We are a start-up that carries small satellites from the orbit where a shared rocket drops them to the orbit they need. Customers are waiting, so we want a first water-fuelled space tug flying soon, then a few each year. It rides to orbit bolted between the launcher and one payload, powers up, thrusts for months, points where it is told, and lets the payload go. Water is the propellant because other passengers accept it beside their satellites.

This is a premium product: a failed mission costs far more than a better part. The maker has a precision machine shop with sheet metal, welding, printing and electronics assembly, and suppliers for castings, forgings, mouldings, coatings and space-rated equipment.

| Need | Target or limit |
|---|---|
| Volume | 6 a year |
| Payload | 250 kg, centre of mass 400 mm ahead of its mounting face |
| Payload face | 24 bolts, 1/4-28, on a 381 mm circle |
| Launcher face | 36 bolts, 1/4-28, on a 610 mm circle, for a standard 24 in clamp band; 30 mm of free depth inside the launcher's ring |
| Launch loads | 8.5 g push, 4 g pull, 3 g sideways |
| First natural frequency, with payload | at least 40 Hz |
| Stowed size | 1.2 by 1.2 m across; 650 mm between payload and launcher faces |
| Mass with water, without payload | at most 110 kg |
| Total impulse | at least 90,000 N s, in burns of six minutes |
| Electric power in full sun | at least 600 W, on a 28 V supply |
| Pointing | torque both ways about all three axes |
| Safety | unpowered until it leaves the launcher; at least two closed valves between the tanks and any nozzle |
| Surroundings | vacuum, low Earth orbit, structure down to -30 °C |

**Design reasoning**

**How hot to make the water**

The impulse sets the water, and the water sets much of the mass. Steam from an electric heater leaves at about 1,800 m/s, so 90,000 N s would take 50 kg of water, nearly half the mass limit. Steam heated to a plasma by microwaves should leave at 5,000 m/s, which takes 18 kg. I choose the plasma, at 8 mg/s: 8 mg/s x 5,000 m/s = 40 mN.

The thruster is a bored aluminium cavity of 43 mm, with a quartz window and a stainless nozzle plate with a 0.5 mm throat. Steam condensing in a cold cavity would spoil the flow, so the cavity has a heater, stands on glass-epoxy washers and has 3 mm of air round it in the aft plate.

I fill 20.5 kg of water. One sphere of 21 litres would be 342 mm across, and the frame below is 310 mm wide inside. Four spheres of 220 mm bore hold 22 litres gross and keep the mass balanced. Each is two spun halves of 1.2 mm aluminium with a rubber diaphragm between them. At 3 bar the wall sees 0.3 x 110.6 / (2 x 1.2) = 14 MPa. The flange is the harder part: 12.9 kN inside the seal bead, shared by 28 M5 screws, is 460 N each.

**Sunlight from a folded stack**

A burn takes 500 W for the microwave source and about 100 W for vaporiser, pump and cavity heater. Seventy cells of 40 by 80 mm give 82 W, so I allow 560 cells, or 1.8 m². The largest free side of the bus offers 0.36 m², so the cells must unfold. I use two wings of four panels, each 82 W, and each wing turns to the sun while the thrust axis points elsewhere.

The panels are aluminium honeycomb between 0.3 mm aluminium skins. Carbon skins would be lighter, but they need a laminating shop that I don't have. The folds alternate, so a wing closes like an accordion at 15.6 mm a panel, with its last cells outward to give 82 W while stowed.

Folded straight down, a 596 mm wide stack would be centred on the wing axis, ahead of the deck, with nothing under its front half to tie it to. So the drive first turns the wing, and the stack lies at 45 degrees with its centre 107 mm aft of that axis. Three rods, each drawn to 2 kN, clamp it to an arm, a post and a trestle. Cups and cones in the panels carry the clamping force, which keeps it out of skins and cells.

Springs open every hinge line against a fluid damper. The root spring gives 0.52 N m/rad: 1.1 N m stowed and 0.27 N m open. Tapered pins then wedge the root and one hinge of every fold against their stops.

The wing drive needs little torque. A wing has about 0.15 kg m² about its long axis, so reaching 2 deg/s in one second takes 5 mN m. The motor's 0.1 N m through a 100:1 strain wave reducer is rated at 5.6 N m. The hole through the middle sets the size: a 10 mm tube takes the harness through motor and reducer to a slip ring. A motor step is 0.018 degrees at the wing.

**Eight feet between two rings**

The payload pushes with 250 x 9.81 x 8.5 = 20.8 kN. A plain cylinder on the 610 mm circle would be the most direct path, but four tanks with 264 mm flange rings need a 637 mm circle, and the cylinder would shut everything in. I use a square box of four ribbed 6061 walls instead, with equipment on their faces. Feet on the two long walls and four trusses lead the load from the riser under the payload ring to the launch ring.

With 3 g sideways, the moment at the aft feet is 7.36 kN x 0.93 m = 6.8 kN m. That gives about 5.6 kN a foot, or 8.2 kN with the push; the tug's own mass brings it to nearly 10 kN. If a truss's 18 by 10 mm rail took it all, it would see 56 MPa.

The outer shell carries none of this. It is 0.5 mm aluminium in two halves, so either comes off to reach tanks, boards and batteries.

The payload ring is bought, as is the vehicle's half of the clamp band. At the payload ring, side load and pull together give 1.7 kN on the worst of 24 pins, and each jaw holds its pin with 2.5 kN.

**Steering with steam**

Reaction wheels would steer finely but still need jets to unload them. I use jets alone: eight, of 4 mN each, in pairs on four fixed booms. At 0.69 m from the axis one jet gives 2.8 mN m, enough when the main thrust misses the centre of mass by 69 mm. The booms fit the stowed square, so they need no hinges. Two thin stainless tubes carry each heated head and let little heat back.

**Valves, wires and power**

A latch valve closes off the tanks. Behind it the main thruster has its isolation valves; the jets have a second latch valve for every two booms, and each its own dosing valve. Water lines are trace-heated.

Two equal electronics boxes each have a 10 Ah battery. An arming plug and a separation switch must both close before a box feeds its loads. Two further contacts of the switch hold off the charge guards and the battery's heater. A step-down converter on each power board brings its wing's 33 V down to its battery. Panel leads loop over the folds and run down the yoke into the drive. Half of the microwave source's 500 W becomes heat; over six minutes that is 90 kJ, enough to warm 10 kg of aluminium by 10 K, so the frame soaks it up during a burn and sheds it afterwards.

**Making six a year**

Six a year pays for no press tools or moulds. Walls, deck and aft plate are routed from ground plate, fittings milled, small round parts turned, and domes, shell corners and plume shield spun over simple mandrels. Hinge fittings and drive housings are 7075, and latch pins and bushes are hardened stainless steel.

The walls are equipped flat on the bench and screwed into a box. The aft plate comes next, with thruster, booms and sensors already on it, followed by the launch ring, deck, riser and payload ring. Then come drives, harness and shell. The wings go on last, on a rig that takes their weight, because their springs are sized for weightlessness.

**Check against the brief**

- Volume: the methods suit 6 a year; no piece made in the shop needs a press tool or a mould. The shop hours are still to be added up.
- Payload and launch loads: the pins hold 2.5 kN against 1.7 kN. The whole load path is to be tested. The eight feet concentrate force on the clamp band ring, to an estimated 4.8 kN at the worst bolt pitch, which the band's supplier has yet to confirm.
- Payload and launcher faces: met, with 24 bolts on 381 mm and 36 on 610 mm, all 1/4-28. The star trackers stand 20 mm into the launcher's ring, of 30 mm allowed.
- Frequency: to be tested. I estimate 42 and 44 Hz, a thin margin over 40 Hz, so a finer calculation comes first; if it falls short, walls and trusses must be stiffer.
- Stowed size: met, at about 1.06 by 1.01 m of 1.2 by 1.2 m, and 576 mm of 650 mm between faces.
- Mass: the budget is 62 kg dry. With metal skins the pieces add up nearer to 71 kg, so about 91 kg with water. That meets 110 kg, to be confirmed by weighing.
- Impulse: 18 kg x 5,000 m/s = 90,000 N s, if the thruster reaches that exhaust speed; to be tested. The other 2.5 kg is for the jets, at about 1,000 m/s, and for what stays in the tanks. A main thrust that always missed the centre of mass by 19 mm would use it all, so the steering water must be budgeted before release.
- Power: to be tested. The panels give 8 x 33 V x 2.5 A = 660 W. Tied straight to the batteries, they would bring only about 20 A x 28 V = 560 W. So a step-down converter between each wing and its battery holds the panels at their best voltage, 33 V or somewhat less when hot: at 95 % efficiency, 660 W x 0.95 = 627 W arrive, and each box takes 330 W x 0.05 = 16.5 W of heat. The 27 W to spare are only 4 %, and whether they cover hot panels, leads and diodes is to be worked out, then tested. If they don't, the batteries make up the rest of a burn, but the need is missed and the wings must get more cells.
- Pointing: met; the jets act both ways about three axes. Four fire along the thrust axis and four round it, half of each either way.
- Safety: met. Two valves are closed before the main nozzle and three before each jet. The arming loop keeps computer, radio, drives, releases and thrusters dead. Alone it would leave the batteries' charge guards awake on 5 mA, and their heaters could run on sunlight. So each separation switch has two further contacts, which cut off guards and heaters from panels and batteries alike until the tug leaves the launcher. Without its guards a wing's switches stay open, so its converter gets nothing from the panels, and a diode keeps the battery from feeding it. The batteries ride up unheated, and how cold they get is still to be checked.
- Cold and vacuum: to be tested. Tanks, pump and water lines also ride up unheated; how long they take to freeze must be calculated, and set against the time to separation.
- Cost: not costed.

Some weak spots stay open. At 8 mg/s the main thruster's 18 kg of water takes 625 hours of thrust, or 6,250 burns; valves and thruster need a life test to match. The stowed panels' corners stand 224 mm ahead of the payload face, about 470 mm from the axis, so the payload must stay narrower there; customers have still to be asked whether theirs can. The stowed panels' own lowest mode, about 50 Hz by estimate, depends on the preload in the rods and needs a vibration test.

design.py (build123d, millimetres) builds the pieces and their assembly, and ends with product, the parts list, where each made piece names the folder of its shop programs. Its other words: bodies: what moves as one, the first standing still; joins: how the copies of a body hold; joints: a tree, each at 0 in the pose drawn; stops: copies that meet at the end of a range; couples: gears, screws, belts and cables; springs: their two ends; cables: drawn only; order: each copy with the way it comes from, and how far; show: about six seconds of the product at work; stands: false if it is held, hung or bolted down; mounted: what a wall, door or bench holds; carries: the load of its use; yearly: how many are made in a year; spec: the ratings, loads, sizes and flows of such a product; drives: what moves each axis; tools: tool points with their payload; balances: it walks, flies, swims or balances. Part 1 of 5:

FILE: design.py
"""Water-plasma orbital transfer vehicle: bus, separation ring, two folding sun-tracking wings, four thruster booms."""

import math
from functools import cache

from build123d import *


# Stations run along the thrust axis (x, aft positive) from the wing axis. Radii are from the thrust axis.
RISER_S, DECK_S, SHELL_S, BOOM_S, AFT_S = -4, 46, 58, 446, 478

# Shell
SHELL_W, SHELL_H, SHELL_L, SHELL_CORNER, SHELL_EDGE = 950, 750, 384, 220, 110
SHELL_T, SHELL_SEAM = 0.5, 0.5
SHELL_FLAT_X, SHELL_FLAT_Y, SHELL_FLAT_Z = SHELL_L / 2 - SHELL_EDGE, SHELL_W / 2 - SHELL_CORNER, SHELL_H / 2 - SHELL_CORNER  # where the flats end
SHELL_HEM_Z, SHELL_OPENING, SHELL_TAB = 292, (576, 338, 12), 5  # the ends are open behind deck and aft plate, for trusses, walls and harness
SHELL_SCREW_Y = (-320, -298, 298, 320)
SHELL_MID = SHELL_S + SHELL_L / 2

# Deck, aft plate and the cones round their rims
DECK_R, DECK_T, AFT_R, AFT_T = 400, 8, 405, 10
CONE_CIRCLE, CONE_D, CONE_L, CONES = 382, 30, 32, 8
FLOOR, SPOKE_W, SPOKES, RIM_W = 1.5, 28, 16, 8
CAMERA_M, FEED_HOLE_Y, BUSH_D, AFT_FLOOR = 20, -120, 9, 3

# All that is heated stands on glass-epoxy washers, with another under each screw's head: 0.011 W/K a screw
INSULATOR_T = 3

# Frame of four ribbed walls and four trusses
CORE, WALL_T = 155, 10
WALL_L = AFT_S - DECK_S - DECK_T
WALL_S, WALL_MID = AFT_S - WALL_L / 2, CORE + WALL_T / 2
CELL_X, CELL_Y, RIB_T, CELL_CORNER = 78, 70, 4, 10
NODES = [(i * CELL_X, j * CELL_Y) for i in (-1.5, -0.5, 0.5, 1.5) for j in (-1, 0, 1)]
WINDOW_SPOTS, CABLE_WINDOW = [(i * CELL_X, j * CELL_Y) for i in (-2, 0, 2) for j in (-1.5, 1.5)], (56, 40)  # the long walls' windows leave floor enough to carry shear
CORNER_SCREW_X, END_SCREW_Y = (-170, -60, 60, 170), (-135, -45, 45, 135)
WALL_REACH, WALL_RAIL = 332, 15
FOOT_Y, FOOT_W, STRUT_W, STRUT_ANGLE = 260, 40, 30, 30  # eight feet take the launch load from riser to launch ring: four of the long walls, and one on each truss
FORE_FOOT_SCREW_Y, AFT_FOOT_SCREW_Y = (247, 259), (250, 260, 270)
TRUSS_Y, TRUSS_RAIL, TRUSS_STRUT, TRUSS_NODE, TRUSS_PAD, TRUSS_FOOT_L = 148, 18, 12, 106, (64, 16), 22
TRUSS_FORE_SCREW_Z, TRUSS_AFT_SCREW_Z, TRUSS_SCREW_PITCH = (255, 266), (257, 267, 277), 25
WALL_TOP = CORE + WALL_T
EARTH_NODE = NODES[1]  # on the amplifier's wall: the one point where the supply's minus meets the structure

# Water tanks
TANK_X, TANK_Y, TANK_R, TANK_T, TANK_FLAT, TANK_BEND = SHELL_MID - WALL_S, 305, 110, 1.2, 14, 4.2
TANK_SEAT, TANK_BOLTS, TANK_RIM, TANK_SCREWS, CRADLE_GAP = 115, 123, 131, 28, 76
TANK_CENTRE = math.sqrt(TANK_R**2 - TANK_FLAT**2)
TANK_DEPTH = TANK_CENTRE + TANK_BEND
DIAPHRAGM_GAP, DIAPHRAGM_T, BEAD_D, CLAMP_T, PORT_M, HEATER_Z = 2, 1.2, 2.6, 5, 10, 33
HEATER_W, HEATER_T, HEATER_LEAD, BLANKET_T = 24, 0.3, 45, 2  # on washers and in blankets a tank loses 0.1 W/K: 4 W of its heater's 8 to a frame at -30 C

# Riser
RISER_H, RISER_R, RISER_FOOT_R, RISER_FOOT_T, RISER_BLEND = DECK_S - RISER_S, 270, 310, 8, 16
RISER_BORE, RISER_LEDGE, RISER_RIBS, RISER_BOLTS, RISER_SCREWS = 180, 200, 12, 297, 12
RISER_CABLE_Z, RISER_LEAD_ANGLES, STARTER_LEAD = 32, (120, 60, -120, -60), (252, 66)
RISER_NOTCH = (36, 246, 26)  # width, inner end and depth, for a slip ring and its drive's leads

# Separation ring, bought whole: 15 in payload interface, 24 bolts of 1/4-28 UNF
PAYLOAD_R, SOCKETS, SOCKET_D = 381 / 2, 24, 11.5
SEP_R, SEP_FLANGE_T, SEP_H, SEP_WALL_R = 200, 6, 34, 197
SEP_BORE, FLYAWAY_T, PUSHER_R, FLYAWAY_TRAVEL = 181, 8, 174, 150
SEP_PLANE = SEP_H + SEP_FLANGE_T
STARTER_ANGLE, STARTER_R, STARTER = 75, 224, (40, 36, 36)
UMBILICAL_R, UMBILICAL_M = 152, 16

# Launch ring: 24 in rideshare port, 36 bolts of 1/4-28 UNF
LAUNCH_R, LAUNCH_BOLTS, LAUNCH_H, HOOP_R, HOOP_T = 610 / 2, 36, 16, 440, 10
LAUNCH_BAND, LAUNCH_SCREWS, HOOP_W, BAND_RING_H, BAND_RING_T = 30, 18, 6, 20, 3
SWITCH_R, SWITCH_ANGLE, SWITCH_TRAVEL = 279, 131, 2
SHIELD_R, SHIELD_H = 268, 47
SHIELD_T, SHIELD_BEND, SHIELD_BORE, SHIELD_BOLTS = 1, 6, 235, 248

# Sensors, each twice, half a turn apart. The star trackers lean away from the plume and from each other; antennas and sun sensors look both aft and forward
TRACKER_AT, TRACKER_LEAN, TRACKER_SCREW, TRACKER_D = (0, 108, 18), 40, (25, 15), 40
CHEEK_T, CHEEK_SCREW_Y = 7, (-12, -1)
PATCH_AT, PATCH_SCREW, GNSS_AT, SUN_SENSOR_AT = (105, -28), 24, (108, 40), (62, 122)
FORE_PATCH_AT, FORE_GNSS_AT, FORE_SUN_SENSOR_AT = [(353, z) for z in (0, -52, 52)]

# Service brackets, at both sides between shell and aft plate
SERVICE_R, SERVICE_WALL, SERVICE_FOOT, SERVICE_SCREW_R, SERVICE_PITCH, SERVICE_Z = 392, (4, 88, 30), (56, 24, 4), (344, 368), 29, 17

# Main thruster. With its window and a probe of 8 the cavity's TM012 mode lies at 5.81 GHz, strongest at the throat; the probe's thread trims it by 50 MHz a turn
CAVITY_S, CAVITY_D, CAVITY_OD, CAVITY_L, CUP_L, CUP_FLOOR, PROBE_L = 457, 43, 68, 53, 30, 6.5, 8
CAVITY_FLANGE_D, CAVITY_BOLTS, CAVITY_SCREW_R, CAVITY_FLANGE_T, CAVITY_AIR = 96, 43, 30, 6, 3  # the last: all round it in the aft plate
WINDOW_D, WINDOW_T, WINDOW_Z, WINDOW_PLAY, CAVITY_SPIGOT = 50, 7, 2, 0.3, 1.5
CORD_D, GLAND_DEPTH, GLAND_W, COLLAR_L, NOZZLE_RING_D = 2, 1.6, 2.8, 3.5, 48  # O-rings on the window's rim and under the nozzle plate, squeezed by 20 %: 12 to 27 % at the limits
GLAND_D = WINDOW_D + 2 * GLAND_DEPTH
INJECTOR_FLAT, INJECTOR_Y, INJECTOR_Z = 29, 12, 15
NOZZLE_T, NOZZLE_L, THROAT_D, NOZZLE_EXIT = 5, 17, 0.5, 16  # 8 mg/s of steam, which take 21 W to boil, give 1.1 bar and 40 mN
CAVITY_FLANGE_Z = AFT_S + AFT_T + INSULATOR_T - CAVITY_S

# Feed manifold
MANIFOLD, GALLERY_Y, PORT_PITCH, SEAL_T = (100, 56, 18), 17, 18, 1
FEED_BAR = 4  # the pump holds its gallery here, above the 3 bar of full tanks; a restrictor drops the main thruster's 8 mg/s to 1.1 bar

# Booms
BOOM_NOSE, BOOM_ROOT, BOOM_END, BOOM_W, BOOM_H = 236, 290, 395, 28, AFT_S - BOOM_S
TUBE_D, TUBE_PITCH, HEAD_R, HEAD = 8, 14, 684, (22, 32, 38)
TUBE_BORE, NOZZLE_STUD, NOZZLE_FLATS, JET_THREAD, JET_THROAT = 7, 8, 8, 8.5, 0.5
BOOM_SOCKET, HEAD_SOCKET, BOOM_BAY, BOOM_WAY_Y, JET_X, VALVE_THREAD = 18, 8, (306, 370), 7, 6, 5
BOOM_SCREWS = [(298, 0), (386, -9), (386, 9)]
TUBE_L = HEAD_R - HEAD[0] / 2 + HEAD_SOCKET - BOOM_END + BOOM_SOCKET

# Avionics
TRAY, TRAY_WALL, TRAY_BOSS, LID_T = (150, 170, 60), 3, 9, 3
BOARD, BOARD_SCREW, SPACER_L, LID_SCREW = (130, 110, 1.6), (58, 48), 18, (70, 80)
PLINTH, PLINTH_Y, PAD_T = (96, 24), -22, 1  # under the power board's hot parts
CONVERTER = (58, 23, 12)  # on the power board, over the plinth
LID_SOCKETS = [(x, y) for y in (-46, 0, 46) for x in (-40, 0, 40)]
POWER_PLUGS = [(x, side * BOARD[1] / 2) for side in (-1, 1) for x in (0, 38, -38)]  # middles of their mouths
PLUG_DEPTHS = (16.4, 8, 13.1, 9, 9, 9)  # from mouth to contacts: XT60, XT30, MR30 and three Micro-Fit
PLUG_PEGS, PLUG_PEG_Y = (2.35, 3.85, 2.35), 50.32  # Micro-Fit sockets of 8, 10 and 8 ways
CONTROL_PLUGS, STACK_PLUG = [(-40, 30), (0, 30), (40, 30), (40, -30)], (59, 0)

# Wing drive; its z runs outward from the mounting face
DRIVE_R, DRIVE_D, NECK_D, NECK_L, MOTOR_FACE, DRIVE_FACE, CAP_T = 340, 90, 60, 38, 22, 57, 3
DRIVE_BOLTS, CAP_BOLTS, SPLINE_BOLTS, FLEX_BOLTS, HUB_BOLTS, NECK_BOLTS = 39, 33, 27, 9.75, 12, 26.5
STATOR_D, ROTOR_D, STACK_L, SHAFT_D, SHIELD_SEAT_D = 50, 30, 20, 17.5, 66
SHAFT_FLAT, FLEX_PILOT = 6.5, (13, 1.5)  # from the axis to the flat that drives the wave generator; the spigot that centres the flexspline
REAR_BEARING_Z, FRONT_BEARING_Z, SPLINE_Z, SPLINE_W, HUB_Z, OUTPUT_BEARING_Z = -17, 14, 26, 6, 39, 43
ENCODER_Z, DRIVE_TUBE, DRIVE_LEAD_X, SLIP_RING_L = -19, (-46, 60), 19.5, 50
BRACKET_T, BRACKET_FOOT, BRACKET_SCREW_Y, BRACKET_SCREW_Z = 8, (12, 132, 26), (-58, -42, 42, 58), -17

# Wing; its y runs outward and its z out of the panels' backs
ROOT_R, FOLD_R, PANEL_PITCH, PANEL_W, PANEL_GAP, PANELS = 455, 850, 500, 596, 12, 4
SKIN_T, HONEYCOMB_T, CELL_BED, FRAME_RIM, FRAME_PAD, SNUBBER_X, SNUBBER_H = 0.3, 5, 0.3, 6, 22, 282, 5
PANEL_L, PANEL_T = PANEL_PITCH - PANEL_GAP, HONEYCOMB_T + 2 * SKIN_T
BACK = PANEL_T / 2
HINGE_X = [(-180, 135), (-180, 180)]  # upper wing, lower wing
LEAF_W, LEAF_EDGE, LEAF_L, LEAF_T, LEAF_SCREW = 85, 7, 35, 4, (30, 20)
KNUCKLE_R, KNUCKLE_SPAN, KNUCKLE_W, KNUCKLE_PLAY, HINGE_PIN_D = 4, 53, 7, 0.3, 5
TRACK_R, TRACK_ROUND, LEAF_NOTCH = 7, 6, 9.5  # the outer knuckle, on whose side the latch pin rides
BACK_FOLD_Z, FACE_FOLD_Z = BACK + SNUBBER_H, -BACK - SNUBBER_H  # axis of a fold that closes back to back, and of one that closes cell to cell
FOLD_Z = [FACE_FOLD_Z, BACK_FOLD_Z] * (PANELS // 2)  # from the yoke outward, so that the stowed wing shows its last panel's cells, 82 W
STEM_W, ARM_ANGLE, STEM_TOP, CROTCH, BAR_L, YOKE_T = 42, 15, 20, 109, 445, PANEL_T + SNUBBER_H
YOKE_LAP, YOKE_REBATE, YOKE_LAND_X = (24, 44), 5, 62  # where stem and arms overlap; room for the knuckles; where the first panel's snubbers land
BOND_X, BOND_SEAT = (210, -105), (9, 3)  # earth straps of the upper and the lower wing, in holes that their hinges leave free
ROOT_Z, ROOT_T, ROOT_PIN_D, HEEL, LATCH_Y, LATCH_STROKE, LATCH_FLOOR = -6, 16, 8, 23, -16, 4.6, -13
LATCH_D, LATCH_LAND, LATCH_NOSE, LATCH_CLEAR = 5.98, 16, 4, 0.5
LATCH_BUSH_D, LATCH_BUSH_L, LATCH_MOUTH, LATCH_TAPER = 6, 5, 3.95, 1 / 10
FOLD_LATCH_R, FOLD_LATCH_D, FOLD_LATCH_NOSE, FOLD_LATCH_TAIL, FOLD_LATCH_HOLLOW, FOLD_LATCH_STROKE = 7.5, 4, 3, 10.5, 7, 3.5
DAMPER_ARM, DAMPER_SCREW, DAMPER_PEG_D, DAMPER_L = 19, 12.5, 4, 12  # the root's damper, and the length of a fold's
CLEVIS_W, CLEVIS_D, CHEEK_X, CLEVIS_BASE = 62, 44, 21.3, -48
CHEEK_END, CHEEK_TOP, CHEEK_ROUND = 8, 14, 6
HINGE_SPRING = dict(wire=1, radius=3.5, pitch=1.2, turns=18, leg=8)
YOKE_SPRING = dict(wire=1.2, radius=3.4, pitch=1.3, turns=17, leg=8)  # twice as stiff: it lifts the stack clear of the drive as the yoke rises
ROOT_SPRING = dict(wire=2, radius=6, pitch=2.4, turns=8.25, leg=22)
AXIS_HEIGHT = FOLD_R + PANELS * PANEL_PITCH - PANEL_GAP / 2
YOKE_L = FOLD_R - ROOT_R - PANEL_GAP / 2
BAR_W = LEAF_L - PANEL_GAP / 2
LEAF_HOLES_X = sorted({x + side * LEAF_SCREW[0] for pair in HINGE_X for x in pair for side in (-1, 1)})
LEAF_HOLE_Y = PANEL_PITCH / 2 - LEAF_SCREW[1]

# Hold-down: three rods, drawn to 2 kN, clamp each stowed wing through columns of cups and cones
# The drive turns the wing before it folds, so that the stack lies over the bus, its centre inside the three ties and its last panel's cells outward.
STOW_ANGLE = 45  # of the stowed yoke, from +y toward aft
ARM_T, ARM_W, ARM_SPOKE, ARM_SCREW_R, POST_SPOKE, POST_SCREW_R = 12, 26, 45, (330, 380), 112.5, (328, 362)
RELEASE, RELEASE_NOSE, RELEASE_SCREW, ROD_D, ROD_STROKE = (16, 28, 64), 17, (9.5, 32), 4, 50
CUP_D, CUP_FLANGE_T, SEAT_D, SEAT_TIP_D, SEAT_Z, SEAT_ANGLE, ROD_NOTCH_Z, ROD_HEAD_Z = 12, 0.8, 10, 7, 6.5, 60, -5, -1
TRESTLE_Y, TRESTLE_SCREW, TRESTLE_LEG, TRESTLE_SOLE = 212, 118, 16, 30
SEAT_H = (SEAT_D - SEAT_TIP_D) / 2 / math.tan(math.radians(SEAT_ANGLE / 2))
STACK_PITCH = 2 * BACK_FOLD_Z
STACK_R, STACK_Z = FOLD_R - ROOT_R - ROOT_Z - PANEL_PITCH / 2, ROOT_R - ROOT_Z + STACK_PITCH  # middle of the first panel, stowed
TIE_X, TIE_Y = DECK_S - ARM_T - RELEASE[0] / 2, 227
CELL, CELL_PITCH, CELL_LANE, LANE_W = (40, 80), (40.5, 82), 43, 22  # a lane between two rows of cells takes the middle tie
STOW_SIN, STOW_COS = math.sin(math.radians(STOW_ANGLE)), math.cos(math.radians(STOW_ANGLE))
TIES = [(((STACK_R + y) * STOW_SIN - TIE_X) / STOW_COS, y) for y in (CELL_LANE, -TIE_Y)]  # from the middle of a panel: over the arm, the post and the trestle
TIES += [((TRESTLE_Y + ARM_T + RELEASE[0] / 2 - (STACK_R + TIE_Y) * STOW_COS) / STOW_SIN, TIE_Y)]
ARM_TIE, POST_TIE, TRESTLE_TIE = [((STACK_R + y) * STOW_SIN - x * STOW_COS, (STACK_R + y) * STOW_COS + x * STOW_SIN) for x, y in TIES]  # station and y
EDGE_TIES = TIES[1:]  # in pads of the frame; the first is potted in the core
HOLD_Z = STACK_Z - STACK_PITCH + SEAT_Z  # foot of a release's cone
ROD_TIP = PANELS * STACK_PITCH - SEAT_Z + ROD_NOTCH_Z - ROD_STROKE  # above it, drawn in

# Coil springs: wire, outer diameter, active coils, free length, fitted length
LATCH_SPRING = (0.5, 5.4, 12, 26, CHEEK_X - LATCH_LAND - LATCH_FLOOR)
FOLD_LATCH_SPRING = (0.3, 2.8, 12, 14, FOLD_LATCH_HOLLOW + FOLD_LATCH_STROKE)

# Metric screws
PITCH = {3: 0.5, 4: 0.7, 5: 0.8, 6: 1, 8: 1.25, 10: 1.5}
CLEAR = {3: 3.4, 4: 4.5, 5: 5.5, 6: 6.6}
CAP_HEAD, KEY = {3: 5.5, 4: 7, 5: 8.5, 6: 10}, {3: 2.5, 4: 3, 5: 4, 6: 5}
LEAD_IN, UNF = 0.5, (6.35, 0.907)  # diameter and pitch of 1/4-28

# Dowels stand half in a tight hole; of a pair's other halves, one stands in a sliding hole and one in a slot
DOWEL_D, DOWEL_L, DOWEL_TIGHT, DOWEL_SLIDING, DOWEL_SLOT, WALL_DOWEL_Y = 4, 12, 3.97, 4.05, 2, 90

UP, DOWN = (0, 0, 1), (0, 0, -1)
STANDING = (Align.CENTER, Align.CENTER, Align.MIN)
FROM_CORNER = (Align.MIN, Align.MIN, Align.MIN)


# ---------------------------------------------------------------- patterns and features


def polar(radius, angle):
    return radius * math.cos(math.radians(angle)), radius * math.sin(math.radians(angle))


def circle_of(radius, count, start=0):
    return [polar(radius, start + 360 * k / count) for k in range(count)]


def corners_of(x, y):
    return [(-x, -y), (x, -y), (x, y), (-x, y)]


def twice(*spots):
    """The spots, and the same half a turn on."""
    return [*spots, *[(-x, -y) for x, y in spots]]


def level(spots, z):
    return [(x, y, z) for x, y in spots]


def sharp(sketch, outside=None):
    """The corners of a sketch; with outside True or False, only its outside or inside corners."""
    found = []
    for face in sketch.faces():
        for vertex in face.vertices():
            at = Vector(vertex)
            ways = [sign * e.tangent_at(end) for e in face.edges() for end, sign in ((0, 1), (1, -1)) if (e.position_at(end) - at).length < 1e-5]
            middle = ways[0] + ways[1]
            if middle.length > 0.02 and outside in (None, face.is_inside(at + middle.normalized() * 0.1)):
                found.append(vertex)
    return found


def section(*points):
    """Half section of a turned piece from (radius, z) or (radius, z, chamfer)."""
    outline = []
    for before, point, after in zip(points[-1:] + points[:-1], points, points[1:] + points[:1]):
        at = Vector(point[:2])
        outline += [at + (Vector(other[:2]) - at).normalized() * point[2] for other in (before, after)] if len(point) > 2 else [at]
    with BuildSketch(Plane.XZ) as sketch:
        Polygon(*[(p.X, p.Y) for p in outline], align=None)
    return sketch.sketch


def drill(spots, way, *steps):
    """A stepped hole from each spot along way; steps are (diameter, depth)."""
    with Locations(*[Plane(spot, z_dir=way) for spot in spots]):
        for diameter, depth in steps:
            Cylinder(diameter / 2, depth, align=STANDING, mode=Mode.SUBTRACT)


def tap(spots, way, m, depth):
    """Blind tapped holes, drilled three pitches deeper than the thread."""
    drill(spots, way, (m, depth), (m - PITCH[m], depth + 3 * PITCH[m]))


def dowel_hole(spots, way, diameter):
    """Blind reamed holes for half a dowel."""
    drill(spots, way, (diameter, DOWEL_L / 2 + 2))


def dowel_seats(pair):
    """From z = 0 up: a sliding hole for the first dowel of a pair, and for the second a slot that points at it."""
    dowel_hole(level(pair[:1], 0), UP, DOWEL_SLIDING)
    with BuildSketch() as slot:
        with Locations(pair[1]):
            SlotCenterToCenter(DOWEL_SLOT, DOWEL_SLIDING, rotation=math.degrees(math.atan2(pair[1][1], pair[1][0])))
    extrude(slot.sketch, amount=DOWEL_L / 2 + 2, mode=Mode.SUBTRACT)


def countersink(spots, way, diameter):
    with Locations(*[Plane(spot, z_dir=way) for spot in spots]):
        Cone(diameter / 2, 0, diameter / 2, align=STANDING, mode=Mode.SUBTRACT)


def drill_point(spots, way, diameter):
    """The cone that a drill of 118 degrees leaves at the bottom of a hole."""
    with Locations(*[Plane(spot, z_dir=way) for spot in spots]):
        Cone(diameter / 2, 0, 0.3 * diameter, align=STANDING, mode=Mode.SUBTRACT)


def peg(spots, way, *steps):
    """A stepped round from each spot along way; steps are (diameter, length)."""
    with Locations(*[Plane(spot, z_dir=way) for spot in spots]):
        for diameter, length in steps:
            Cylinder(diameter / 2, length, align=STANDING)


def block(xs, ys, zs, mode=Mode.ADD):
    with Locations((xs[0], ys[0], zs[0])):
        Box(xs[1] - xs[0], ys[1] - ys[0], zs[1] - zs[0], align=FROM_CORNER, mode=mode)


def sector(inner, outer, angle, rib, corner):
    """A pocket between two radii and two ribs, the first rib along x."""
    with BuildSketch() as sketch:
        Polygon((0, 0), (2 * outer, 0), polar(2 * outer, angle), align=None)
        Circle(outer, mode=Mode.INTERSECT)
        Circle(inner, mode=Mode.SUBTRACT)
        for turn in (0, angle):
            Rectangle(4 * outer, rib, rotation=turn, mode=Mode.SUBTRACT)
        fillet(sharp(sketch.sketch_local), corner)
    return sketch.sketch


def round_about(sketch, angles, z):
    """Copies of a sketch turned about the axis, at height z."""
    return [Pos(0, 0, z) * Rot(0, 0, angle) * face for angle in angles for face in sketch.faces()]


def steps_of(count, start=0):
    return [start + 360 * k / count for k in range(count)]


WALL_END_SCREWS = [spot for t in END_SCREW_Y for spot in twice((t, WALL_MID), (WALL_MID, t))]
SHELL_SCREW_SPOTS = [(y, side * WALL_MID) for y in SHELL_SCREW_Y for side in (-1, 1)]
FORE_FOOT_SPOTS, AFT_FOOT_SPOTS = [[spot for y in on_wall for spot in corners_of(y, WALL_MID)] + [spot for z in on_truss for spot in corners_of(TRUSS_Y, z)]
                                   for on_wall, on_truss in ((FORE_FOOT_SCREW_Y, TRUSS_FORE_SCREW_Z), (AFT_FOOT_SCREW_Y, TRUSS_AFT_SCREW_Z))]
TRUSS_SCREW_X = [side * TRUSS_NODE + k * TRUSS_SCREW_PITCH for side in (-1, 1) for k in (-1, 0, 1)]
TRUSS_SPOTS = [(x, side * TRUSS_Y) for side in (-1, 1) for x in TRUSS_SCREW_X]
FRAME_DOWELS, RISER_DOWELS, LAUNCH_DOWELS = [twice(spot) for spot in ((WALL_DOWEL_Y, WALL_MID), (RISER_BOLTS, 0), (0, LAUNCH_R))]
CONE_SPOTS = circle_of(CONE_CIRCLE, CONES, 180 / CONES)
SHELL_CONE = CONE_SPOTS[0]
RISER_SPOTS = circle_of(RISER_BOLTS, RISER_SCREWS, 180 / RISER_SCREWS)
SOCKET_ANGLES = steps_of(SOCKETS, 180 / SOCKETS)
SOCKET_SPOTS = [polar(PAYLOAD_R, angle) for angle in SOCKET_ANGLES]
PUSHER_SPOTS = circle_of(PUSHER_R, 4, 45)
LAUNCH_SCREW_SPOTS = [spot for spot in circle_of(LAUNCH_R, LAUNCH_SCREWS) if abs(abs(spot[0]) - TRUSS_Y) > WALL_T]  # at the trusses, the feet's screws take their place
LAUNCH_BOLT_SPOTS = circle_of(LAUNCH_R, LAUNCH_BOLTS, 180 / LAUNCH_BOLTS)
SWITCH_SPOTS = circle_of(SWITCH_R, 2, SWITCH_ANGLE)
SHIELD_SPOTS = circle_of(SHIELD_BOLTS, 8)
TANK_SPOTS = circle_of(TANK_BOLTS, TANK_SCREWS, 180 / TANK_SCREWS)
MOUNT_SPOTS = TANK_SPOTS[TANK_SCREWS // 8 :: TANK_SCREWS // 4]  # of a tank's screws, the four on the diagonals go on into the wall
FLANGE_SPOTS = [spot for spot in TANK_SPOTS if spot not in MOUNT_SPOTS]
ARM_SPOTS, POST_SPOTS = [[polar(radius, angle) for radius in radii] for angle, radii in ((ARM_SPOKE, ARM_SCREW_R), (POST_SPOKE, POST_SCREW_R))]
TRESTLE_SPOTS = [(TANK_X + side * TRESTLE_SCREW, TRESTLE_Y + ARM_T / 2) for side in (-1, 1)]
CHEEK_SPOTS = [(side * TRACKER_SCREW[0], TRACKER_AT[1] + y) for side in (-1, 1) for y in CHEEK_SCREW_Y]
PATCH_SPOTS, FORE_PATCH_SPOTS = [[(x + side * PATCH_SCREW, y) for side in (-1, 1)] for x, y in (PATCH_AT, FORE_PATCH_AT)]
SERVICE_SPOTS = [(radius, 0) for radius in SERVICE_SCREW_R]
SHELL_CONE_ROOM = CONE_D / 2 + 5
SHELL_HEM_Y = SHELL_CONE[0] + SHELL_CONE_ROOM
TRESTLE_WINDOW = (2 * SHELL_FLAT_X - 6, RELEASE[0] + ARM_T + 12, 7), TRESTLE_Y + (ARM_T + RELEASE[0]) / 2 + 1  # size and corner, and y of its middle
CAVITY_SPOTS = circle_of(CAVITY_SCREW_R, 4, 45)
BOOM_ANGLES = steps_of(4, 45)


# ---------------------------------------------------------------- structure


def shell_body(inset=0):
    """The rounded outer body of the bus, or the room inside it."""
    with BuildPart() as body:
        with BuildSketch(Plane.YZ):
            RectangleRounded(SHELL_W - 2 * inset, SHELL_H - 2 * inset, SHELL_CORNER - inset)
        extrude(amount=SHELL_L / 2 - inset, both=True)
        fillet([edge for face in body.faces().filter_by(Axis.X) for edge in face.edges()], SHELL_EDGE - inset)
    return body.part


def make_shell_half():
    """One rolled sheet with notches for four welded corners. Aluminium grows with the frame, and its screws earth it."""
    outer, room = shell_body(), shell_body(SHELL_T)
    with BuildPart() as shell:
        add(outer)
        add(room, mode=Mode.SUBTRACT)
        block((-SHELL_L, SHELL_L), (-SHELL_W, SHELL_W), (-SHELL_H, SHELL_SEAM / 2), Mode.SUBTRACT)  # seam between two halves
        for end, side in corners_of(1, 1):  # the corners are pieces of their own, and their seams vanish under the paint
            block(sorted((end * SHELL_FLAT_X, end * SHELL_L)), sorted((side * SHELL_FLAT_Y, side * SHELL_W)), (SHELL_FLAT_Z, SHELL_H), Mode.SUBTRACT)
        for y, z in ((SHELL_FLAT_Y, SHELL_HEM_Z), (SHELL_HEM_Y, SHELL_FLAT_Z)):  # open to the seam, so that a half lifts off the finished bus
            block((-SHELL_L, SHELL_L), (-y, y), (0, z), Mode.SUBTRACT)
        with BuildSketch(Plane.XY.offset(SHELL_H / 3)):  # for the hold-down's trestle
            with Locations((0, TRESTLE_WINDOW[1])):
                RectangleRounded(*TRESTLE_WINDOW[0])
        extrude(amount=SHELL_H, mode=Mode.SUBTRACT)
    return shell.part


def make_right_shell_corner():
    """A quarter of a spun dish; its flat is screwed to the long wall."""
    flat, rim = SHELL_CORNER - SHELL_EDGE, SHELL_EDGE - SHELL_T
    with BuildPart() as corner:
        with BuildSketch(Plane.XZ):
            with Locations((flat, rim)):
                Circle(SHELL_EDGE)
                Circle(rim, mode=Mode.SUBTRACT)
                Rectangle(SHELL_EDGE, SHELL_EDGE, align=(Align.MIN, Align.MAX), mode=Mode.INTERSECT)
            Rectangle(flat, SHELL_T, align=(Align.MIN, Align.MAX))
        revolve(axis=Axis.Z, revolution_arc=90)
        block((0, SHELL_CONE[0] - SHELL_FLAT_Y), (-SHELL_TAB, 0), (-SHELL_T, 0))
        with BuildSketch(Plane((-SHELL_FLAT_Y, -SHELL_FLAT_Z, 0))):  # room for the walls and for one of the deck's cones
            RectangleRounded(*SHELL_OPENING)
            with Locations(SHELL_CONE):
                Circle(SHELL_CONE_ROOM)
        extrude(amount=SHELL_EDGE, both=True, mode=Mode.SUBTRACT)
        drill([(y - SHELL_FLAT_Y, WALL_MID - SHELL_FLAT_Z, 0) for y in SHELL_SCREW_Y if y > 0], DOWN, (CLEAR[5], SHELL_T))
    return corner.part


def make_left_shell_corner():
    right = make_right_shell_corner()
    with BuildPart() as corner:
        add(right)
        mirror(about=Plane.YZ, mode=Mode.REPLACE)
    return corner.part


def wall_grid(window):
    """Pockets, cable windows and tapped nodes that all four walls share."""
    for i in range(-2, 3):
        for j in (-1.5, -0.5, 0.5, 1.5):
            with BuildSketch(Plane.XY.offset(WALL_T)) as cell:
                with Locations((i * CELL_X, j * CELL_Y)):
                    RectangleRounded(CELL_X - RIB_T, CELL_Y - RIB_T, CELL_CORNER)
            extrude(cell.sketch, amount=FLOOR - WALL_T, mode=Mode.SUBTRACT)
    with BuildSketch() as windows:
        with Locations(*WINDOW_SPOTS):
            RectangleRounded(*window, CELL_CORNER)
    extrude(windows.sketch, amount=FLOOR, mode=Mode.SUBTRACT)
    drill(level(NODES, WALL_T), DOWN, (4, WALL_T))
    for side in (-1, 1):
        tap([(side * WALL_L / 2, y, WALL_T / 2) for y in END_SCREW_Y], (-side, 0, 0), 5, 11.5)


def make_short_wall():
    with BuildPart() as wall:
        Box(WALL_L, 2 * CORE, WALL_T, align=STANDING)
        wall_grid((CELL_X - RIB_T, CELL_Y - RIB_T))
        for side in (-1, 1):
            tap([(x, side * CORE, WALL_T / 2) for x in CORNER_SCREW_X], (0, -side, 0), 5, 11.5)
    return wall.part


def make_long_wall():
    """Reaches out to both sides, where it carries two tanks and the shell, and stands by four strutted feet on the bolt circles."""
    inside = SHELL_L - 2 * SHELL_T
    with BuildPart() as wall:
        with BuildSketch() as outline:
            Rectangle(WALL_L, 2 * (CORE + WALL_T))
            with Locations((TANK_X, 0)):
                RectangleRounded(inside, 2 * WALL_REACH, 4)
            with Locations((TANK_X, TANK_Y), (TANK_X, -TANK_Y)):
                Circle(TANK_RIM + 2)
            for side in (-1, 1):  # a tank's cradle ends at its outer screws
                with Locations(Pos(TANK_X, side * TANK_Y) * Rot(0, 0, side * 90)):
                    Polygon((0, 0), polar(2 * TANK_RIM, -CRADLE_GAP / 2), polar(2 * TANK_RIM, CRADLE_GAP / 2), align=None, mode=Mode.SUBTRACT)
            with Locations((0, FOOT_Y), (0, -FOOT_Y)):
                Rectangle(WALL_L, FOOT_W)
            fillet(sharp(outline.sketch_local, outside=False), 3.5)
        extrude(amount=WALL_T)
        with BuildSketch() as windows:
            with Locations((TANK_X, 0)):
                Rectangle(inside - 2 * WALL_RAIL, 2 * (WALL_REACH - WALL_RAIL))
            Rectangle(WALL_L, 2 * (TANK_Y - TANK_RIM + 2), mode=Mode.SUBTRACT)
            with Locations((TANK_X, TANK_Y), (TANK_X, -TANK_Y)):
                Circle(TANK_RIM + 2, mode=Mode.SUBTRACT)
                Rectangle(100, 2 * TANK_Y, mode=Mode.SUBTRACT)
            for end, side in corners_of(1, 1):
                with Locations((TANK_X + end * (inside - WALL_RAIL) / 2, side * (FOOT_Y - 6))):
                    Rectangle(inside, STRUT_W, rotation=end * side * STRUT_ANGLE, mode=Mode.SUBTRACT)
            fillet(sharp(windows.sketch_local), 7)
        extrude(amount=WALL_T, mode=Mode.SUBTRACT)
        wall_grid(CABLE_WINDOW)
        for side in (-1, 1):
            drill([(TANK_X, side * TANK_Y, WALL_T)], DOWN, (2 * TANK_SEAT, WALL_T))
            drill([(TANK_X + x, side * TANK_Y + y, WALL_T) for x, y in MOUNT_SPOTS], DOWN, (5, WALL_T))
            drill([(x, side * y, WALL_T) for x, y in TRESTLE_SPOTS], DOWN, (5, WALL_T))
            drill([(x, side * WALL_MID, WALL_T) for x in CORNER_SCREW_X], DOWN, (CLEAR[5], WALL_T))
            tap([(TANK_X + side * inside / 2, y, WALL_T / 2) for y in SHELL_SCREW_Y], (-side, 0, 0), 4, 9.5)
            tap([(side * WALL_L / 2, y, WALL_T / 2) for at in (AFT_FOOT_SCREW_Y if side > 0 else FORE_FOOT_SCREW_Y) for y in (-at, at)], (-side, 0, 0), 5, 11.5)
            dowel_hole([(side * WALL_L / 2, WALL_DOWEL_Y, WALL_T / 2)], (-side, 0, 0), DOWEL_TIGHT)
        drill(level(TRUSS_SPOTS, WALL_T), DOWN, (CLEAR[5], WALL_T))
    return wall.part


def bar(start, end, width):
    SlotCenterPoint((Vector(start) + Vector(end)) / 2, end, width)


def make_frame_truss():
    """Stands on a long wall and carries the short wall's plane out to the bolt circles. Its y runs up from the wall."""
    feet = [(side, [z - WALL_TOP for z in screws]) for side, screws in ((-1, TRUSS_FORE_SCREW_Z), (1, TRUSS_AFT_SCREW_Z))]
    fore, aft = [(side * (WALL_L - TRUSS_FOOT_L) / 2, sum(screws) / len(screws)) for side, screws in feet]
    zigzag = [fore, (-TRUSS_NODE, TRUSS_STRUT / 2 + 3), (0, (fore[1] + aft[1]) / 2 - 2), (TRUSS_NODE, TRUSS_STRUT / 2 + 3), aft]
    with BuildPart() as truss:
        with BuildSketch() as outline:
            bar(fore, aft, TRUSS_RAIL)
            for start, end in zip(zigzag, zigzag[1:]):
                bar(start, end, TRUSS_STRUT)
            with Locations((-TRUSS_NODE, 0), (TRUSS_NODE, 0)):
                Rectangle(*TRUSS_PAD, align=(Align.CENTER, Align.MIN))
            for middle, (_, screws) in zip((fore, aft), feet):
                with Locations(middle):
                    Rectangle(TRUSS_FOOT_L, screws[-1] - screws[0] + TRUSS_RAIL)
            fillet(sharp(outline.sketch_local, outside=False), 4.5)
        extrude(amount=WALL_T / 2, both=True)
        tap([(x, 0, 0) for x in TRUSS_SCREW_X], (0, 1, 0), 5, 11.5)
        for side, screws in feet:
            tap([(side * WALL_L / 2, y, 0) for y in screws], (-side, 0, 0), 5, 11.5)
    return truss.part


def core_bay(boss, rib):
    """One of the four pockets inside the walls of the frame, between the diagonal ribs and the middle boss."""
    edge = CORE - 5
    with BuildSketch() as sketch:
        Polygon((0, 0), (edge, -edge), (edge, edge), align=None)
        Circle(boss, mode=Mode.SUBTRACT)
        for turn in (45, -45):
            Rectangle(4 * edge, rib, rotation=turn, mode=Mode.SUBTRACT)
        fillet(sharp(sketch.sketch_local), CELL_CORNER)
    return sketch.sketch


def outer_bay(radius, middle_rib, bosses=()):
    """The room between a wall of the frame and a bolt band."""
    with BuildSketch() as sketch:
        Polygon((0, 0), (2 * radius, -2 * radius), (2 * radius, 2 * radius), align=None)
        Circle(radius, mode=Mode.INTERSECT)
        Rectangle(2 * (CORE + WALL_T + 5), 4 * radius, mode=Mode.SUBTRACT)
        for turn in (45, -45, 0)[: 2 + middle_rib]:
            Rectangle(4 * radius, 12, rotation=turn, mode=Mode.SUBTRACT)
        for spot in bosses:
            with Locations(spot):
                Circle(16, mode=Mode.SUBTRACT)
        fillet(sharp(sketch.sketch_local), CELL_CORNER)
    return sketch.sketch


def make_deck():
    pitch = 360 / SPOKES
    under_drives = [angle for angle in steps_of(SPOKES) if angle % 180 in (90 - pitch, 90)]
    with BuildPart() as deck:
        Cylinder(DECK_R, DECK_T, align=STANDING)
        pockets = round_about(core_bay(30, 8), steps_of(4), FLOOR) + round_about(sector(DRIVE_R, DECK_R - RIM_W, pitch, SPOKE_W, CELL_CORNER), under_drives, FLOOR)
        pockets += round_about(sector(RISER_FOOT_R, DECK_R - RIM_W, pitch, SPOKE_W, CELL_CORNER), [a for a in steps_of(SPOKES) if a not in under_drives], FLOOR)
        extrude(pockets + round_about(outer_bay(RISER_BOLTS - 12, False), steps_of(4), 0), amount=DECK_T, dir=UP, mode=Mode.SUBTRACT)
        drive_spots = twice(*[(y, DRIVE_R + BRACKET_SCREW_Z) for y in BRACKET_SCREW_Y])
        hold_down_spots = [(x, side * y) for x, y in ARM_SPOTS + POST_SPOTS for side in (-1, 1)]
        for spots, diameter in (
            ([(0, 0)], CAMERA_M),
            (twice(FORE_GNSS_AT, FORE_SUN_SENSOR_AT), 12.2),
            ([(FEED_HOLE_Y, 0), *SHELL_SCREW_SPOTS, *twice(FORE_PATCH_AT)], BUSH_D),
            (CONE_SPOTS, 6),
            (WALL_END_SCREWS + FORE_FOOT_SPOTS, CLEAR[5]),
            (RISER_SPOTS + drive_spots + hold_down_spots, 5),
            (twice(*FORE_PATCH_SPOTS), 3),
            (RISER_DOWELS, DOWEL_TIGHT),
        ):
            drill(level(spots, 0), UP, (diameter, DECK_T))
        dowel_seats(FRAME_DOWELS)
    return deck.part


def make_aft_plate():
    band, lean = LAUNCH_BAND / 2 + 1, math.radians(TRACKER_LEAN)
    with BuildPart() as plate:
        Cylinder(AFT_R, AFT_T, align=STANDING)
        extrude(round_about(core_bay(CAVITY_BOLTS + 8, 12), steps_of(4), 0), amount=AFT_T - AFT_FLOOR, dir=UP, mode=Mode.SUBTRACT)
        for bosses, angles in (([], (0, 180)), ([polar(SWITCH_R + 2, SWITCH_ANGLE - 89)], (90, 270))):
            extrude(round_about(outer_bay(LAUNCH_R - band, True, bosses), angles, 0), amount=AFT_T - FLOOR, dir=UP, mode=Mode.SUBTRACT)
        extrude(round_about(sector(LAUNCH_R + band, AFT_R - RIM_W, 360 / SPOKES, SPOKE_W, CELL_CORNER), steps_of(SPOKES), 0), amount=AFT_T, dir=UP, mode=Mode.SUBTRACT)
        with BuildSketch() as windows:  # the star trackers lean through them
            with Locations(*twice((0, TRACKER_AT[1] - (TRACKER_AT[2] + AFT_FLOOR / 2) * math.tan(lean)))):
                SlotOverall(round(TRACKER_D / math.cos(lean) + 6), TRACKER_D + 2, rotation=90)
        extrude(windows.sketch, amount=AFT_T, mode=Mode.SUBTRACT)
        boom_spots = [tuple(Vector(spot).rotate(Axis.Z, angle))[:2] for angle in BOOM_ANGLES for spot in BOOM_SCREWS]
        for spots, diameter in (
            ([(0, 0)], CAVITY_OD + 2 * CAVITY_AIR),
            (twice(GNSS_AT, SUN_SENSOR_AT), 12.2),
            (twice(PATCH_AT), 9),
            (SWITCH_SPOTS, 8),
            (CONE_SPOTS + LAUNCH_SCREW_SPOTS, 6),
            (WALL_END_SCREWS + AFT_FOOT_SPOTS, CLEAR[5]),
            (boom_spots + SHIELD_SPOTS + circle_of(CAVITY_BOLTS, 4, 45) + twice(*SERVICE_SPOTS), 4),
            (twice(*CHEEK_SPOTS), CLEAR[3]),
            (twice(*PATCH_SPOTS), 3),
            (LAUNCH_DOWELS, DOWEL_TIGHT),
        ):
            drill(level(spots, 0), UP, (diameter, AFT_T))
        dowel_seats(FRAME_DOWELS)
    return plate.part


def make_tracker_cheek():
    """Two of them carry a star tracker on their slopes; x runs outward from the middle of its flange."""
    height, slope = TRACKER_AT[2], Vector(polar(1, -TRACKER_LEAN))
    high, low = [Vector(0, height) + slope * reach for reach in (-22, 22)]
    with BuildPart() as cheek:
        with BuildSketch():
            Polygon((high.X - 3, 0), (low.X, 0), (low.X, low.Y), (high.X, high.Y), (high.X - 3, high.Y), align=None)
        extrude(amount=CHEEK_T / 2, both=True)
        tap([(x, 0, 0) for x in CHEEK_SCREW_Y], (0, 1, 0), 3, 6.5)
        tap([Vector(0, height) + slope * side * TRACKER_SCREW[1] for side in (-1, 1)], slope.rotate(Axis.Z, -90), 3, 6)
    return cheek.part


def make_service_bracket():
    """Holds an arming plug, a charging socket and a valve where a hand reaches them with the vehicle on its launcher."""
    thick, width, height = SERVICE_WALL
    with BuildPart() as bracket:
        with BuildSketch() as plan:
            with Locations((SERVICE_R, 0)):
                Rectangle(thick, width, align=(Align.MAX, Align.CENTER))
                Rectangle(*SERVICE_FOOT[:2], align=(Align.MAX, Align.CENTER))
            fillet(sharp(plan.sketch_local, outside=False), 6.5)
        extrude(amount=SERVICE_FOOT[2])
        block((SERVICE_R - thick, SERVICE_R), (-width / 2, width / 2), (0, height))
        drill(level(SERVICE_SPOTS, 0), UP, (CLEAR[4], SERVICE_FOOT[2]))
        drill([(SERVICE_R, k * SERVICE_PITCH, SERVICE_Z) for k in (-1, 0, 1)], (-1, 0, 0), (12, thick))  # M12 x 1
    return bracket.part


def make_guide_cone():
    """Locates a handling fixture; it is screwed in by hand, by its own M6 stud."""
    r = CONE_D / 2
    with BuildPart() as cone:
        revolve(section((0, -8), (3, -8, 0.7), (3, -2), (2.3, -2), (2.3, 0), (r + 3, 0), (r + 3, 1.5), (r, 1.5), (r, CONE_L - 14), (2, CONE_L), (0, CONE_L)), Axis.Z)
    return cone.part


def make_launch_ring():
    inner, outer = LAUNCH_R - LAUNCH_BAND / 2, LAUNCH_R + LAUNCH_BAND / 2
    with BuildPart() as ring:
        revolve(section((inner, 0), (outer, 0), (outer, LAUNCH_H - HOOP_T), (HOOP_R, LAUNCH_H - HOOP_T), (HOOP_R, LAUNCH_H), (inner, LAUNCH_H)), Axis.Z)
        extrude(round_about(sector(outer + 1, HOOP_R - HOOP_W, 45, HOOP_W, CELL_CORNER), steps_of(8, 22.5), 0), amount=LAUNCH_H, dir=UP, mode=Mode.SUBTRACT)
        drill(level(LAUNCH_BOLT_SPOTS, LAUNCH_H), DOWN, (UNF[0], LAUNCH_H))  # 24 in port
        drill(level(LAUNCH_SCREW_SPOTS, LAUNCH_H), DOWN, (CLEAR[6], LAUNCH_H), (11, 6))
        drill(level(AFT_FOOT_SPOTS, LAUNCH_H), DOWN, (CLEAR[5], LAUNCH_H), (9, 6))
        dowel_seats(LAUNCH_DOWELS)
    return ring.part


def make_plume_shield():
    with BuildPart() as shield:
        with BuildSketch(Plane.XZ) as wall:
            Polygon((SHIELD_BORE, 0), (SHIELD_BORE, -SHIELD_T), (SHIELD_R, -SHIELD_T), (SHIELD_R, SHIELD_H - SHIELD_T), (SHIELD_R - SHIELD_T, SHIELD_H - SHIELD_T), (SHIELD_R - SHIELD_T, 0), align=None)
            fillet(wall.vertices().sort_by_distance((SHIELD_R, -SHIELD_T))[0], SHIELD_BEND + SHIELD_T)
            fillet(sharp(wall.sketch_local, outside=False), SHIELD_BEND)
        revolve(axis=Axis.Z)
        drill(level(SHIELD_SPOTS, 0), DOWN, (CLEAR[4], SHIELD_T))
    return shield.part

def make_riser():
    """Carries the separation ring; a ribbed box, open toward the deck."""
    pitch = 360 / RISER_RIBS
    with BuildPart() as riser:
        with BuildSketch(Plane.XZ) as wall:
            Polygon((RISER_BORE, 0), (RISER_FOOT_R, 0), (RISER_FOOT_R, RISER_FOOT_T), (RISER_R, RISER_FOOT_T), (RISER_R, RISER_H), (RISER_BORE, RISER_H), align=None)
            fillet(sharp(wall.sketch_local, outside=False), RISER_BLEND)
        revolve(axis=Axis.Z)
        for inner, depth in ((RISER_BORE + RIB_T, RISER_H - 12), (RISER_LEDGE, RISER_H - 3)):
            extrude(round_about(sector(inner, RISER_R - RIB_T, pitch, RIB_T, 11), steps_of(RISER_RIBS, pitch / 2), 0), amount=depth, dir=UP, mode=Mode.SUBTRACT)
        drill(level(SOCKET_SPOTS, RISER_H), DOWN, (6, 12))
        drill(level(RISER_SPOTS + FORE_FOOT_SPOTS, RISER_FOOT_T), DOWN, (CLEAR[5], RISER_FOOT_T))
        dowel_seats(RISER_DOWELS)
        drill([(*polar(*STARTER_LEAD), RISER_H)], DOWN, (7, 3))
        for angle in RISER_LEAD_ANGLES:  # cable ways
            drill([(*polar(RISER_R + 2, angle), RISER_CABLE_Z)], (*polar(-1, angle), 0), (BUSH_D, 10))
        width, end, depth = RISER_NOTCH
        with BuildSketch(Plane.XY.offset(RISER_H)):
            with Locations(*twice((0, end + width))):
                RectangleRounded(width, 2 * width, 11)
        extrude(amount=-depth, mode=Mode.SUBTRACT)
    return riser.part


# ---------------------------------------------------------------- tanks, feed and thrusters


def dome_section(wall, flat, radius, bend, rim):
    """A hemisphere with a flat pole at z = 0 and a flange; the wall lies outside it."""
    centre = math.sqrt(radius**2 - flat**2)
    outer_flat = math.sqrt((radius + wall) ** 2 - (centre + wall) ** 2)
    with BuildSketch(Plane.XZ) as sketch:
        with BuildLine():
            Polyline((flat, 0), (0, 0), (0, -wall), (outer_flat, -wall))
            RadiusArc((outer_flat, -wall), (radius + wall, centre), -radius - wall)
            RadiusArc((radius + wall, centre), (radius + bend, centre + bend - wall), bend - wall)
            Polyline((radius + bend, centre + bend - wall), (rim, centre + bend - wall), (rim, centre + bend), (radius + bend, centre + bend))
            RadiusArc((radius + bend, centre + bend), (radius, centre), -bend)
            RadiusArc((radius, centre), (flat, 0), radius)
        make_face()
    return sketch.sketch


def make_tank_half():
    with BuildPart() as half:
        revolve(dome_section(TANK_T, TANK_FLAT, TANK_R, TANK_BEND, TANK_RIM), Axis.Z)
        drill([(0, 0, 0)], DOWN, (PORT_M + 0.2, TANK_T))
        drill(level(TANK_SPOTS, TANK_DEPTH), DOWN, (CLEAR[5], TANK_T))
    return half.part


def flange_ring(flange_holes):
    with BuildPart() as ring:
        Cylinder(TANK_RIM + 1, CLAMP_T, align=STANDING)
        drill([(0, 0, 0)], UP, (2 * TANK_SEAT - 1, CLAMP_T))
        drill(level(MOUNT_SPOTS, 0), UP, (CLEAR[5], CLAMP_T))
        drill(level(FLANGE_SPOTS, 0), UP, (flange_holes, CLAMP_T))
    return ring.part


def make_tank_clamp():
    return flange_ring(CLEAR[5])


def make_tank_ring():
    """Backs the wet half's flange and takes the clamp's screws, so that the tank is tight before it goes onto its washers."""
    return flange_ring(5)


def make_manifold():
    """Two galleries with five M6 ports each: tanks and filter on one, pump, valves and booms on the other."""
    length, width, height = MANIFOLD
    with BuildPart() as manifold:
        with BuildSketch():
            RectangleRounded(length, width, 4)
        extrude(amount=height)
        for y in (-GALLERY_Y, GALLERY_Y):
            drill([(k * PORT_PITCH, y, height) for k in range(-2, 3)], DOWN, (6, 7), (5, height - 6))
            for side in (-1, 1):
                drill([(side * length / 2, y, 6)], (-side, 0, 0), (6, 8), (5, length / 2))
        drill([(side * CELL_X / 2, 0, height) for side in (-1, 1)], DOWN, (CLEAR[4], height))
    return manifold.part


def make_cavity():
    bore, outer, flange, flange_top = CAVITY_D / 2, CAVITY_OD / 2, CAVITY_FLANGE_D / 2, CAVITY_FLANGE_Z + CAVITY_FLANGE_T
    gland, gland_floor, seat, window_floor = GLAND_D / 2, COLLAR_L + GLAND_W, (WINDOW_D + WINDOW_PLAY) / 2, WINDOW_Z + WINDOW_T + WINDOW_PLAY
    with BuildPart() as cavity:
        revolve(section((gland, 0, LEAD_IN), (outer, 0, LEAD_IN), (outer, CAVITY_FLANGE_Z), (flange, CAVITY_FLANGE_Z, LEAD_IN), (flange, flange_top, LEAD_IN), (outer, flange_top), (outer, CAVITY_L, LEAD_IN),
                        (bore, CAVITY_L, LEAD_IN), (bore, window_floor), (seat, window_floor), (seat, gland_floor), (gland, gland_floor)), Axis.Z)
        with BuildSketch(Plane.XY.offset(CAVITY_L)):  # groove for the nozzle plate's O-ring
            Circle(NOZZLE_RING_D / 2 + CORD_D)
            Circle(NOZZLE_RING_D / 2 + CORD_D - GLAND_W, mode=Mode.SUBTRACT)
        extrude(amount=-GLAND_DEPTH, mode=Mode.SUBTRACT)
        for side in (-1, 1):  # two off-centre ports swirl the steam
            block(sorted((side * INJECTOR_FLAT, side * flange)), (-flange, flange), (0, INJECTOR_Z + 5), Mode.SUBTRACT)
            tap([(side * INJECTOR_FLAT, side * INJECTOR_Y, INJECTOR_Z)], (-side, 0, 0), 5, 6)
            drill([(side * INJECTOR_FLAT, side * INJECTOR_Y, INJECTOR_Z)], (-side, 0, 0), (1.5, 13))
        tap(level(CAVITY_SPOTS, 0), UP, 4, 7.5)
        tap(level(CAVITY_SPOTS, CAVITY_L), DOWN, 4, 8.5)
        drill(level(circle_of(CAVITY_BOLTS, 4, 45), flange_top), DOWN, (CLEAR[4], CAVITY_FLANGE_T))
    return cavity.part


def make_antenna_cup():
    """Its collar closes the gland round the window, and the steam holds the window on its shoulder."""
    outer, spigot, seat, bore = CAVITY_OD / 2 - 0.5, GLAND_D / 2 - 0.025, (WINDOW_D + WINDOW_PLAY) / 2, CAVITY_D / 2
    with BuildPart() as cup:
        revolve(section((6, -CUP_L), (outer, -CUP_L, LEAD_IN), (outer, 0, LEAD_IN), (spigot, 0), (spigot, COLLAR_L, 0.2), (seat, COLLAR_L), (seat, WINDOW_Z), (bore, WINDOW_Z),
                        (bore, CUP_FLOOR - CUP_L), (6, CUP_FLOOR - CUP_L)), Axis.Z)
        drill(level(CAVITY_SPOTS, 0), DOWN, (CLEAR[4], CUP_L))
        drill([(0, 14, -CUP_L)], UP, (2.5, CUP_FLOOR))  # vent
    return cup.part


def make_nozzle_plate():
    outer, spigot, throat = CAVITY_OD / 2, CAVITY_D / 2 - 0.025, THROAT_D / 2
    bell = (NOZZLE_EXIT / 2 - throat) / math.tan(math.radians(30))
    with BuildPart() as plate:
        revolve(section((throat + 4, -CAVITY_SPIGOT), (spigot, -CAVITY_SPIGOT, 0.3), (spigot, 0), (outer, 0, LEAD_IN), (outer, NOZZLE_T, LEAD_IN), (12, NOZZLE_T), (10, NOZZLE_L),
                        (NOZZLE_EXIT / 2, NOZZLE_L), (throat, NOZZLE_L - bell), (throat, 4 - CAVITY_SPIGOT)), Axis.Z)
        drill(level(CAVITY_SPOTS, NOZZLE_T), DOWN, (CLEAR[4], NOZZLE_T))
    return plate.part


def make_boom_bracket():
    """Socket for the two tubes; lines and leads are sorted in a bay that the aft plate closes."""
    tube_z = [BOOM_H / 2 + side * TUBE_PITCH / 2 for side in (-1, 1)]
    with BuildPart() as bracket:
        block((BOOM_ROOT, BOOM_END), (-BOOM_W / 2, BOOM_W / 2), (0, BOOM_H))
        with BuildSketch(Plane.XZ):
            Polygon((BOOM_NOSE, 0), (BOOM_ROOT, 0), (BOOM_ROOT, BOOM_H), (BOOM_ROOT - 10, BOOM_H), (BOOM_NOSE, 3), align=None)
            with BuildSketch(mode=Mode.SUBTRACT) as window:
                Polygon((BOOM_NOSE + 11, 5), (BOOM_ROOT - 6, 5), (BOOM_ROOT - 6, BOOM_H - 3), align=None)
                fillet(window.vertices(), 3.5)
        extrude(amount=3, both=True)
        with BuildSketch(Plane.XY.offset(3)):
            with Locations((sum(BOOM_BAY) / 2, 0)):
                RectangleRounded(BOOM_BAY[1] - BOOM_BAY[0], BOOM_W - 6, 5.5)
        extrude(amount=BOOM_H, mode=Mode.SUBTRACT)
        drill([(BOOM_END, 0, z) for z in tube_z], (-1, 0, 0), (TUBE_D + 0.1, BOOM_SOCKET), (5.5, BOOM_END - BOOM_BAY[1]))
        drill_point([(BOOM_END - BOOM_SOCKET, 0, z) for z in tube_z], (-1, 0, 0), TUBE_D + 0.1)
        drill([(BOOM_END, 0, BOOM_H / 2)], (-1, 0, 0), (3.4, BOOM_END - BOOM_BAY[1]))
        drill([(BOOM_ROOT, side * BOOM_WAY_Y, BOOM_H / 2) for side in (-1, 1)], (1, 0, 0), (5.5, BOOM_BAY[0] - BOOM_ROOT + 6))
        drill(level(BOOM_SCREWS, 0), UP, (CLEAR[4], BOOM_H), (7.5, 4.5))
    return bracket.part


def make_boom_tube():
    """Dry: it carries a heated capillary and a valve's lead, and its thin wall keeps the head's heat in."""
    with BuildPart() as tube:
        peg([(0, 0, 0)], (1, 0, 0), (TUBE_D, TUBE_L))
        drill([(0, 0, 0)], (1, 0, 0), (TUBE_BORE, TUBE_L))
    return tube.part


def make_thruster_head():
    """Two boiling chambers, each behind its own valve: one feeds the axial nozzle, one the tangential.

    A valve lets in 4 mg/s, which boil at 0.13 bar and 51 C and give 4 mN. Both jets take 21 W, and at 90 C the head loses 6 W.
    """
    length, width, height = HEAD
    with BuildPart() as head:
        with BuildSketch(Plane.YZ):
            RectangleRounded(width, height, 2)
        extrude(amount=length / 2, both=True)
        drill([(-length / 2, 0, side * TUBE_PITCH / 2) for side in (-1, 1)], (1, 0, 0), (TUBE_D + 0.1, HEAD_SOCKET), (4, HEAD_SOCKET + VALVE_THREAD), (4 - PITCH[4], length / 2 + JET_X))
        drill([(-length / 2, 0, 0)], (1, 0, 0), (4.1, 18))
        for mouth, way, depth in (((JET_X, 0, -height / 2), UP, (height - TUBE_PITCH) / 2 + 1.5), ((JET_X, width / 2, TUBE_PITCH / 2), (0, -1, 0), width / 2 + 1.5)):
            drill([mouth], way, (6, JET_THREAD), (5, depth))
            drill_point([Vector(mouth) + Vector(way) * depth], way, 5)
    return head.part


def make_attitude_nozzle():
    with BuildPart() as nozzle:
        revolve(section((1.25, -NOZZLE_STUD), (3, -NOZZLE_STUD, 0.7), (3, -2), (2.3, -2), (2.3, 0), (5, 0), (5, 4, 0.3), (2, 4), (JET_THROAT / 2, 1), (JET_THROAT / 2, 0), (1.25, -0.6)), Axis.Z)
        for side in (-1, 1):  # spanner flats
            block(sorted((side * NOZZLE_FLATS / 2, side * 6)), (-6, 6), (1, 4), Mode.SUBTRACT)
    return nozzle.part


# ---------------------------------------------------------------- avionics


def make_avionics_tray():
    length, width, height = TRAY
    with BuildPart() as tray:
        with BuildSketch():
            RectangleRounded(length, width, 6)
        extrude(amount=height)
        with BuildSketch(Plane.XY.offset(TRAY_BOSS)):
            RectangleRounded(length - 2 * TRAY_WALL, width - 2 * TRAY_WALL, 18)
        extrude(amount=height, mode=Mode.SUBTRACT)
        with BuildSketch(Plane.XY.offset(TRAY_WALL)) as well:  # leaves four pads for the boards
            RectangleRounded(length - 2 * TRAY_WALL, width - 2 * TRAY_WALL, 18)
            with Locations(*corners_of(length / 2, BOARD_SCREW[1])):
                SlotCenterToCenter(length - 2 * BOARD_SCREW[0], 7, mode=Mode.SUBTRACT)
            fillet(sharp(well.sketch_local), 6.2)
        extrude(amount=height, mode=Mode.SUBTRACT)
        with BuildSketch():  # takes the power board's heat through a gap pad
            with Locations((0, PLINTH_Y)):
                RectangleRounded(*PLINTH, 3)
        extrude(amount=TRAY_BOSS - PAD_T)
        drill(level(corners_of(*BOARD_SCREW), TRAY_BOSS), DOWN, (3, TRAY_BOSS))
        drill(level(corners_of(CELL_X / 2, CELL_Y), TRAY_WALL), DOWN, (CLEAR[4], TRAY_WALL))
        tap(level(corners_of(*LID_SCREW), height), DOWN, 3, 6.5)
    return tray.part


def make_avionics_lid():
    with BuildPart() as lid:
        with BuildSketch():
            RectangleRounded(TRAY[0], TRAY[1], 6)
        extrude(amount=LID_T)
        drill(level(corners_of(*LID_SCREW), 0), UP, (CLEAR[3], LID_T))
        drill(level(LID_SOCKETS, 0), UP, (12.2, LID_T))  # M12 x 1 panel sockets with back nuts
    return lid.part


def make_control_board():
    with BuildPart() as board:
        Box(*BOARD, align=STANDING)
        drill(level(corners_of(*BOARD_SCREW), 0), UP, (3.2, BOARD[2]))
    return board.part


def make_power_board():
    blank = make_control_board()
    with BuildPart() as board:
        add(blank)
        drill([(x + across, PLUG_PEG_Y, 0) for (x, _), reach in zip(POWER_PLUGS[3:], PLUG_PEGS) for across in sorted({-reach, reach})], UP, (3, BOARD[2]))
    return board.part
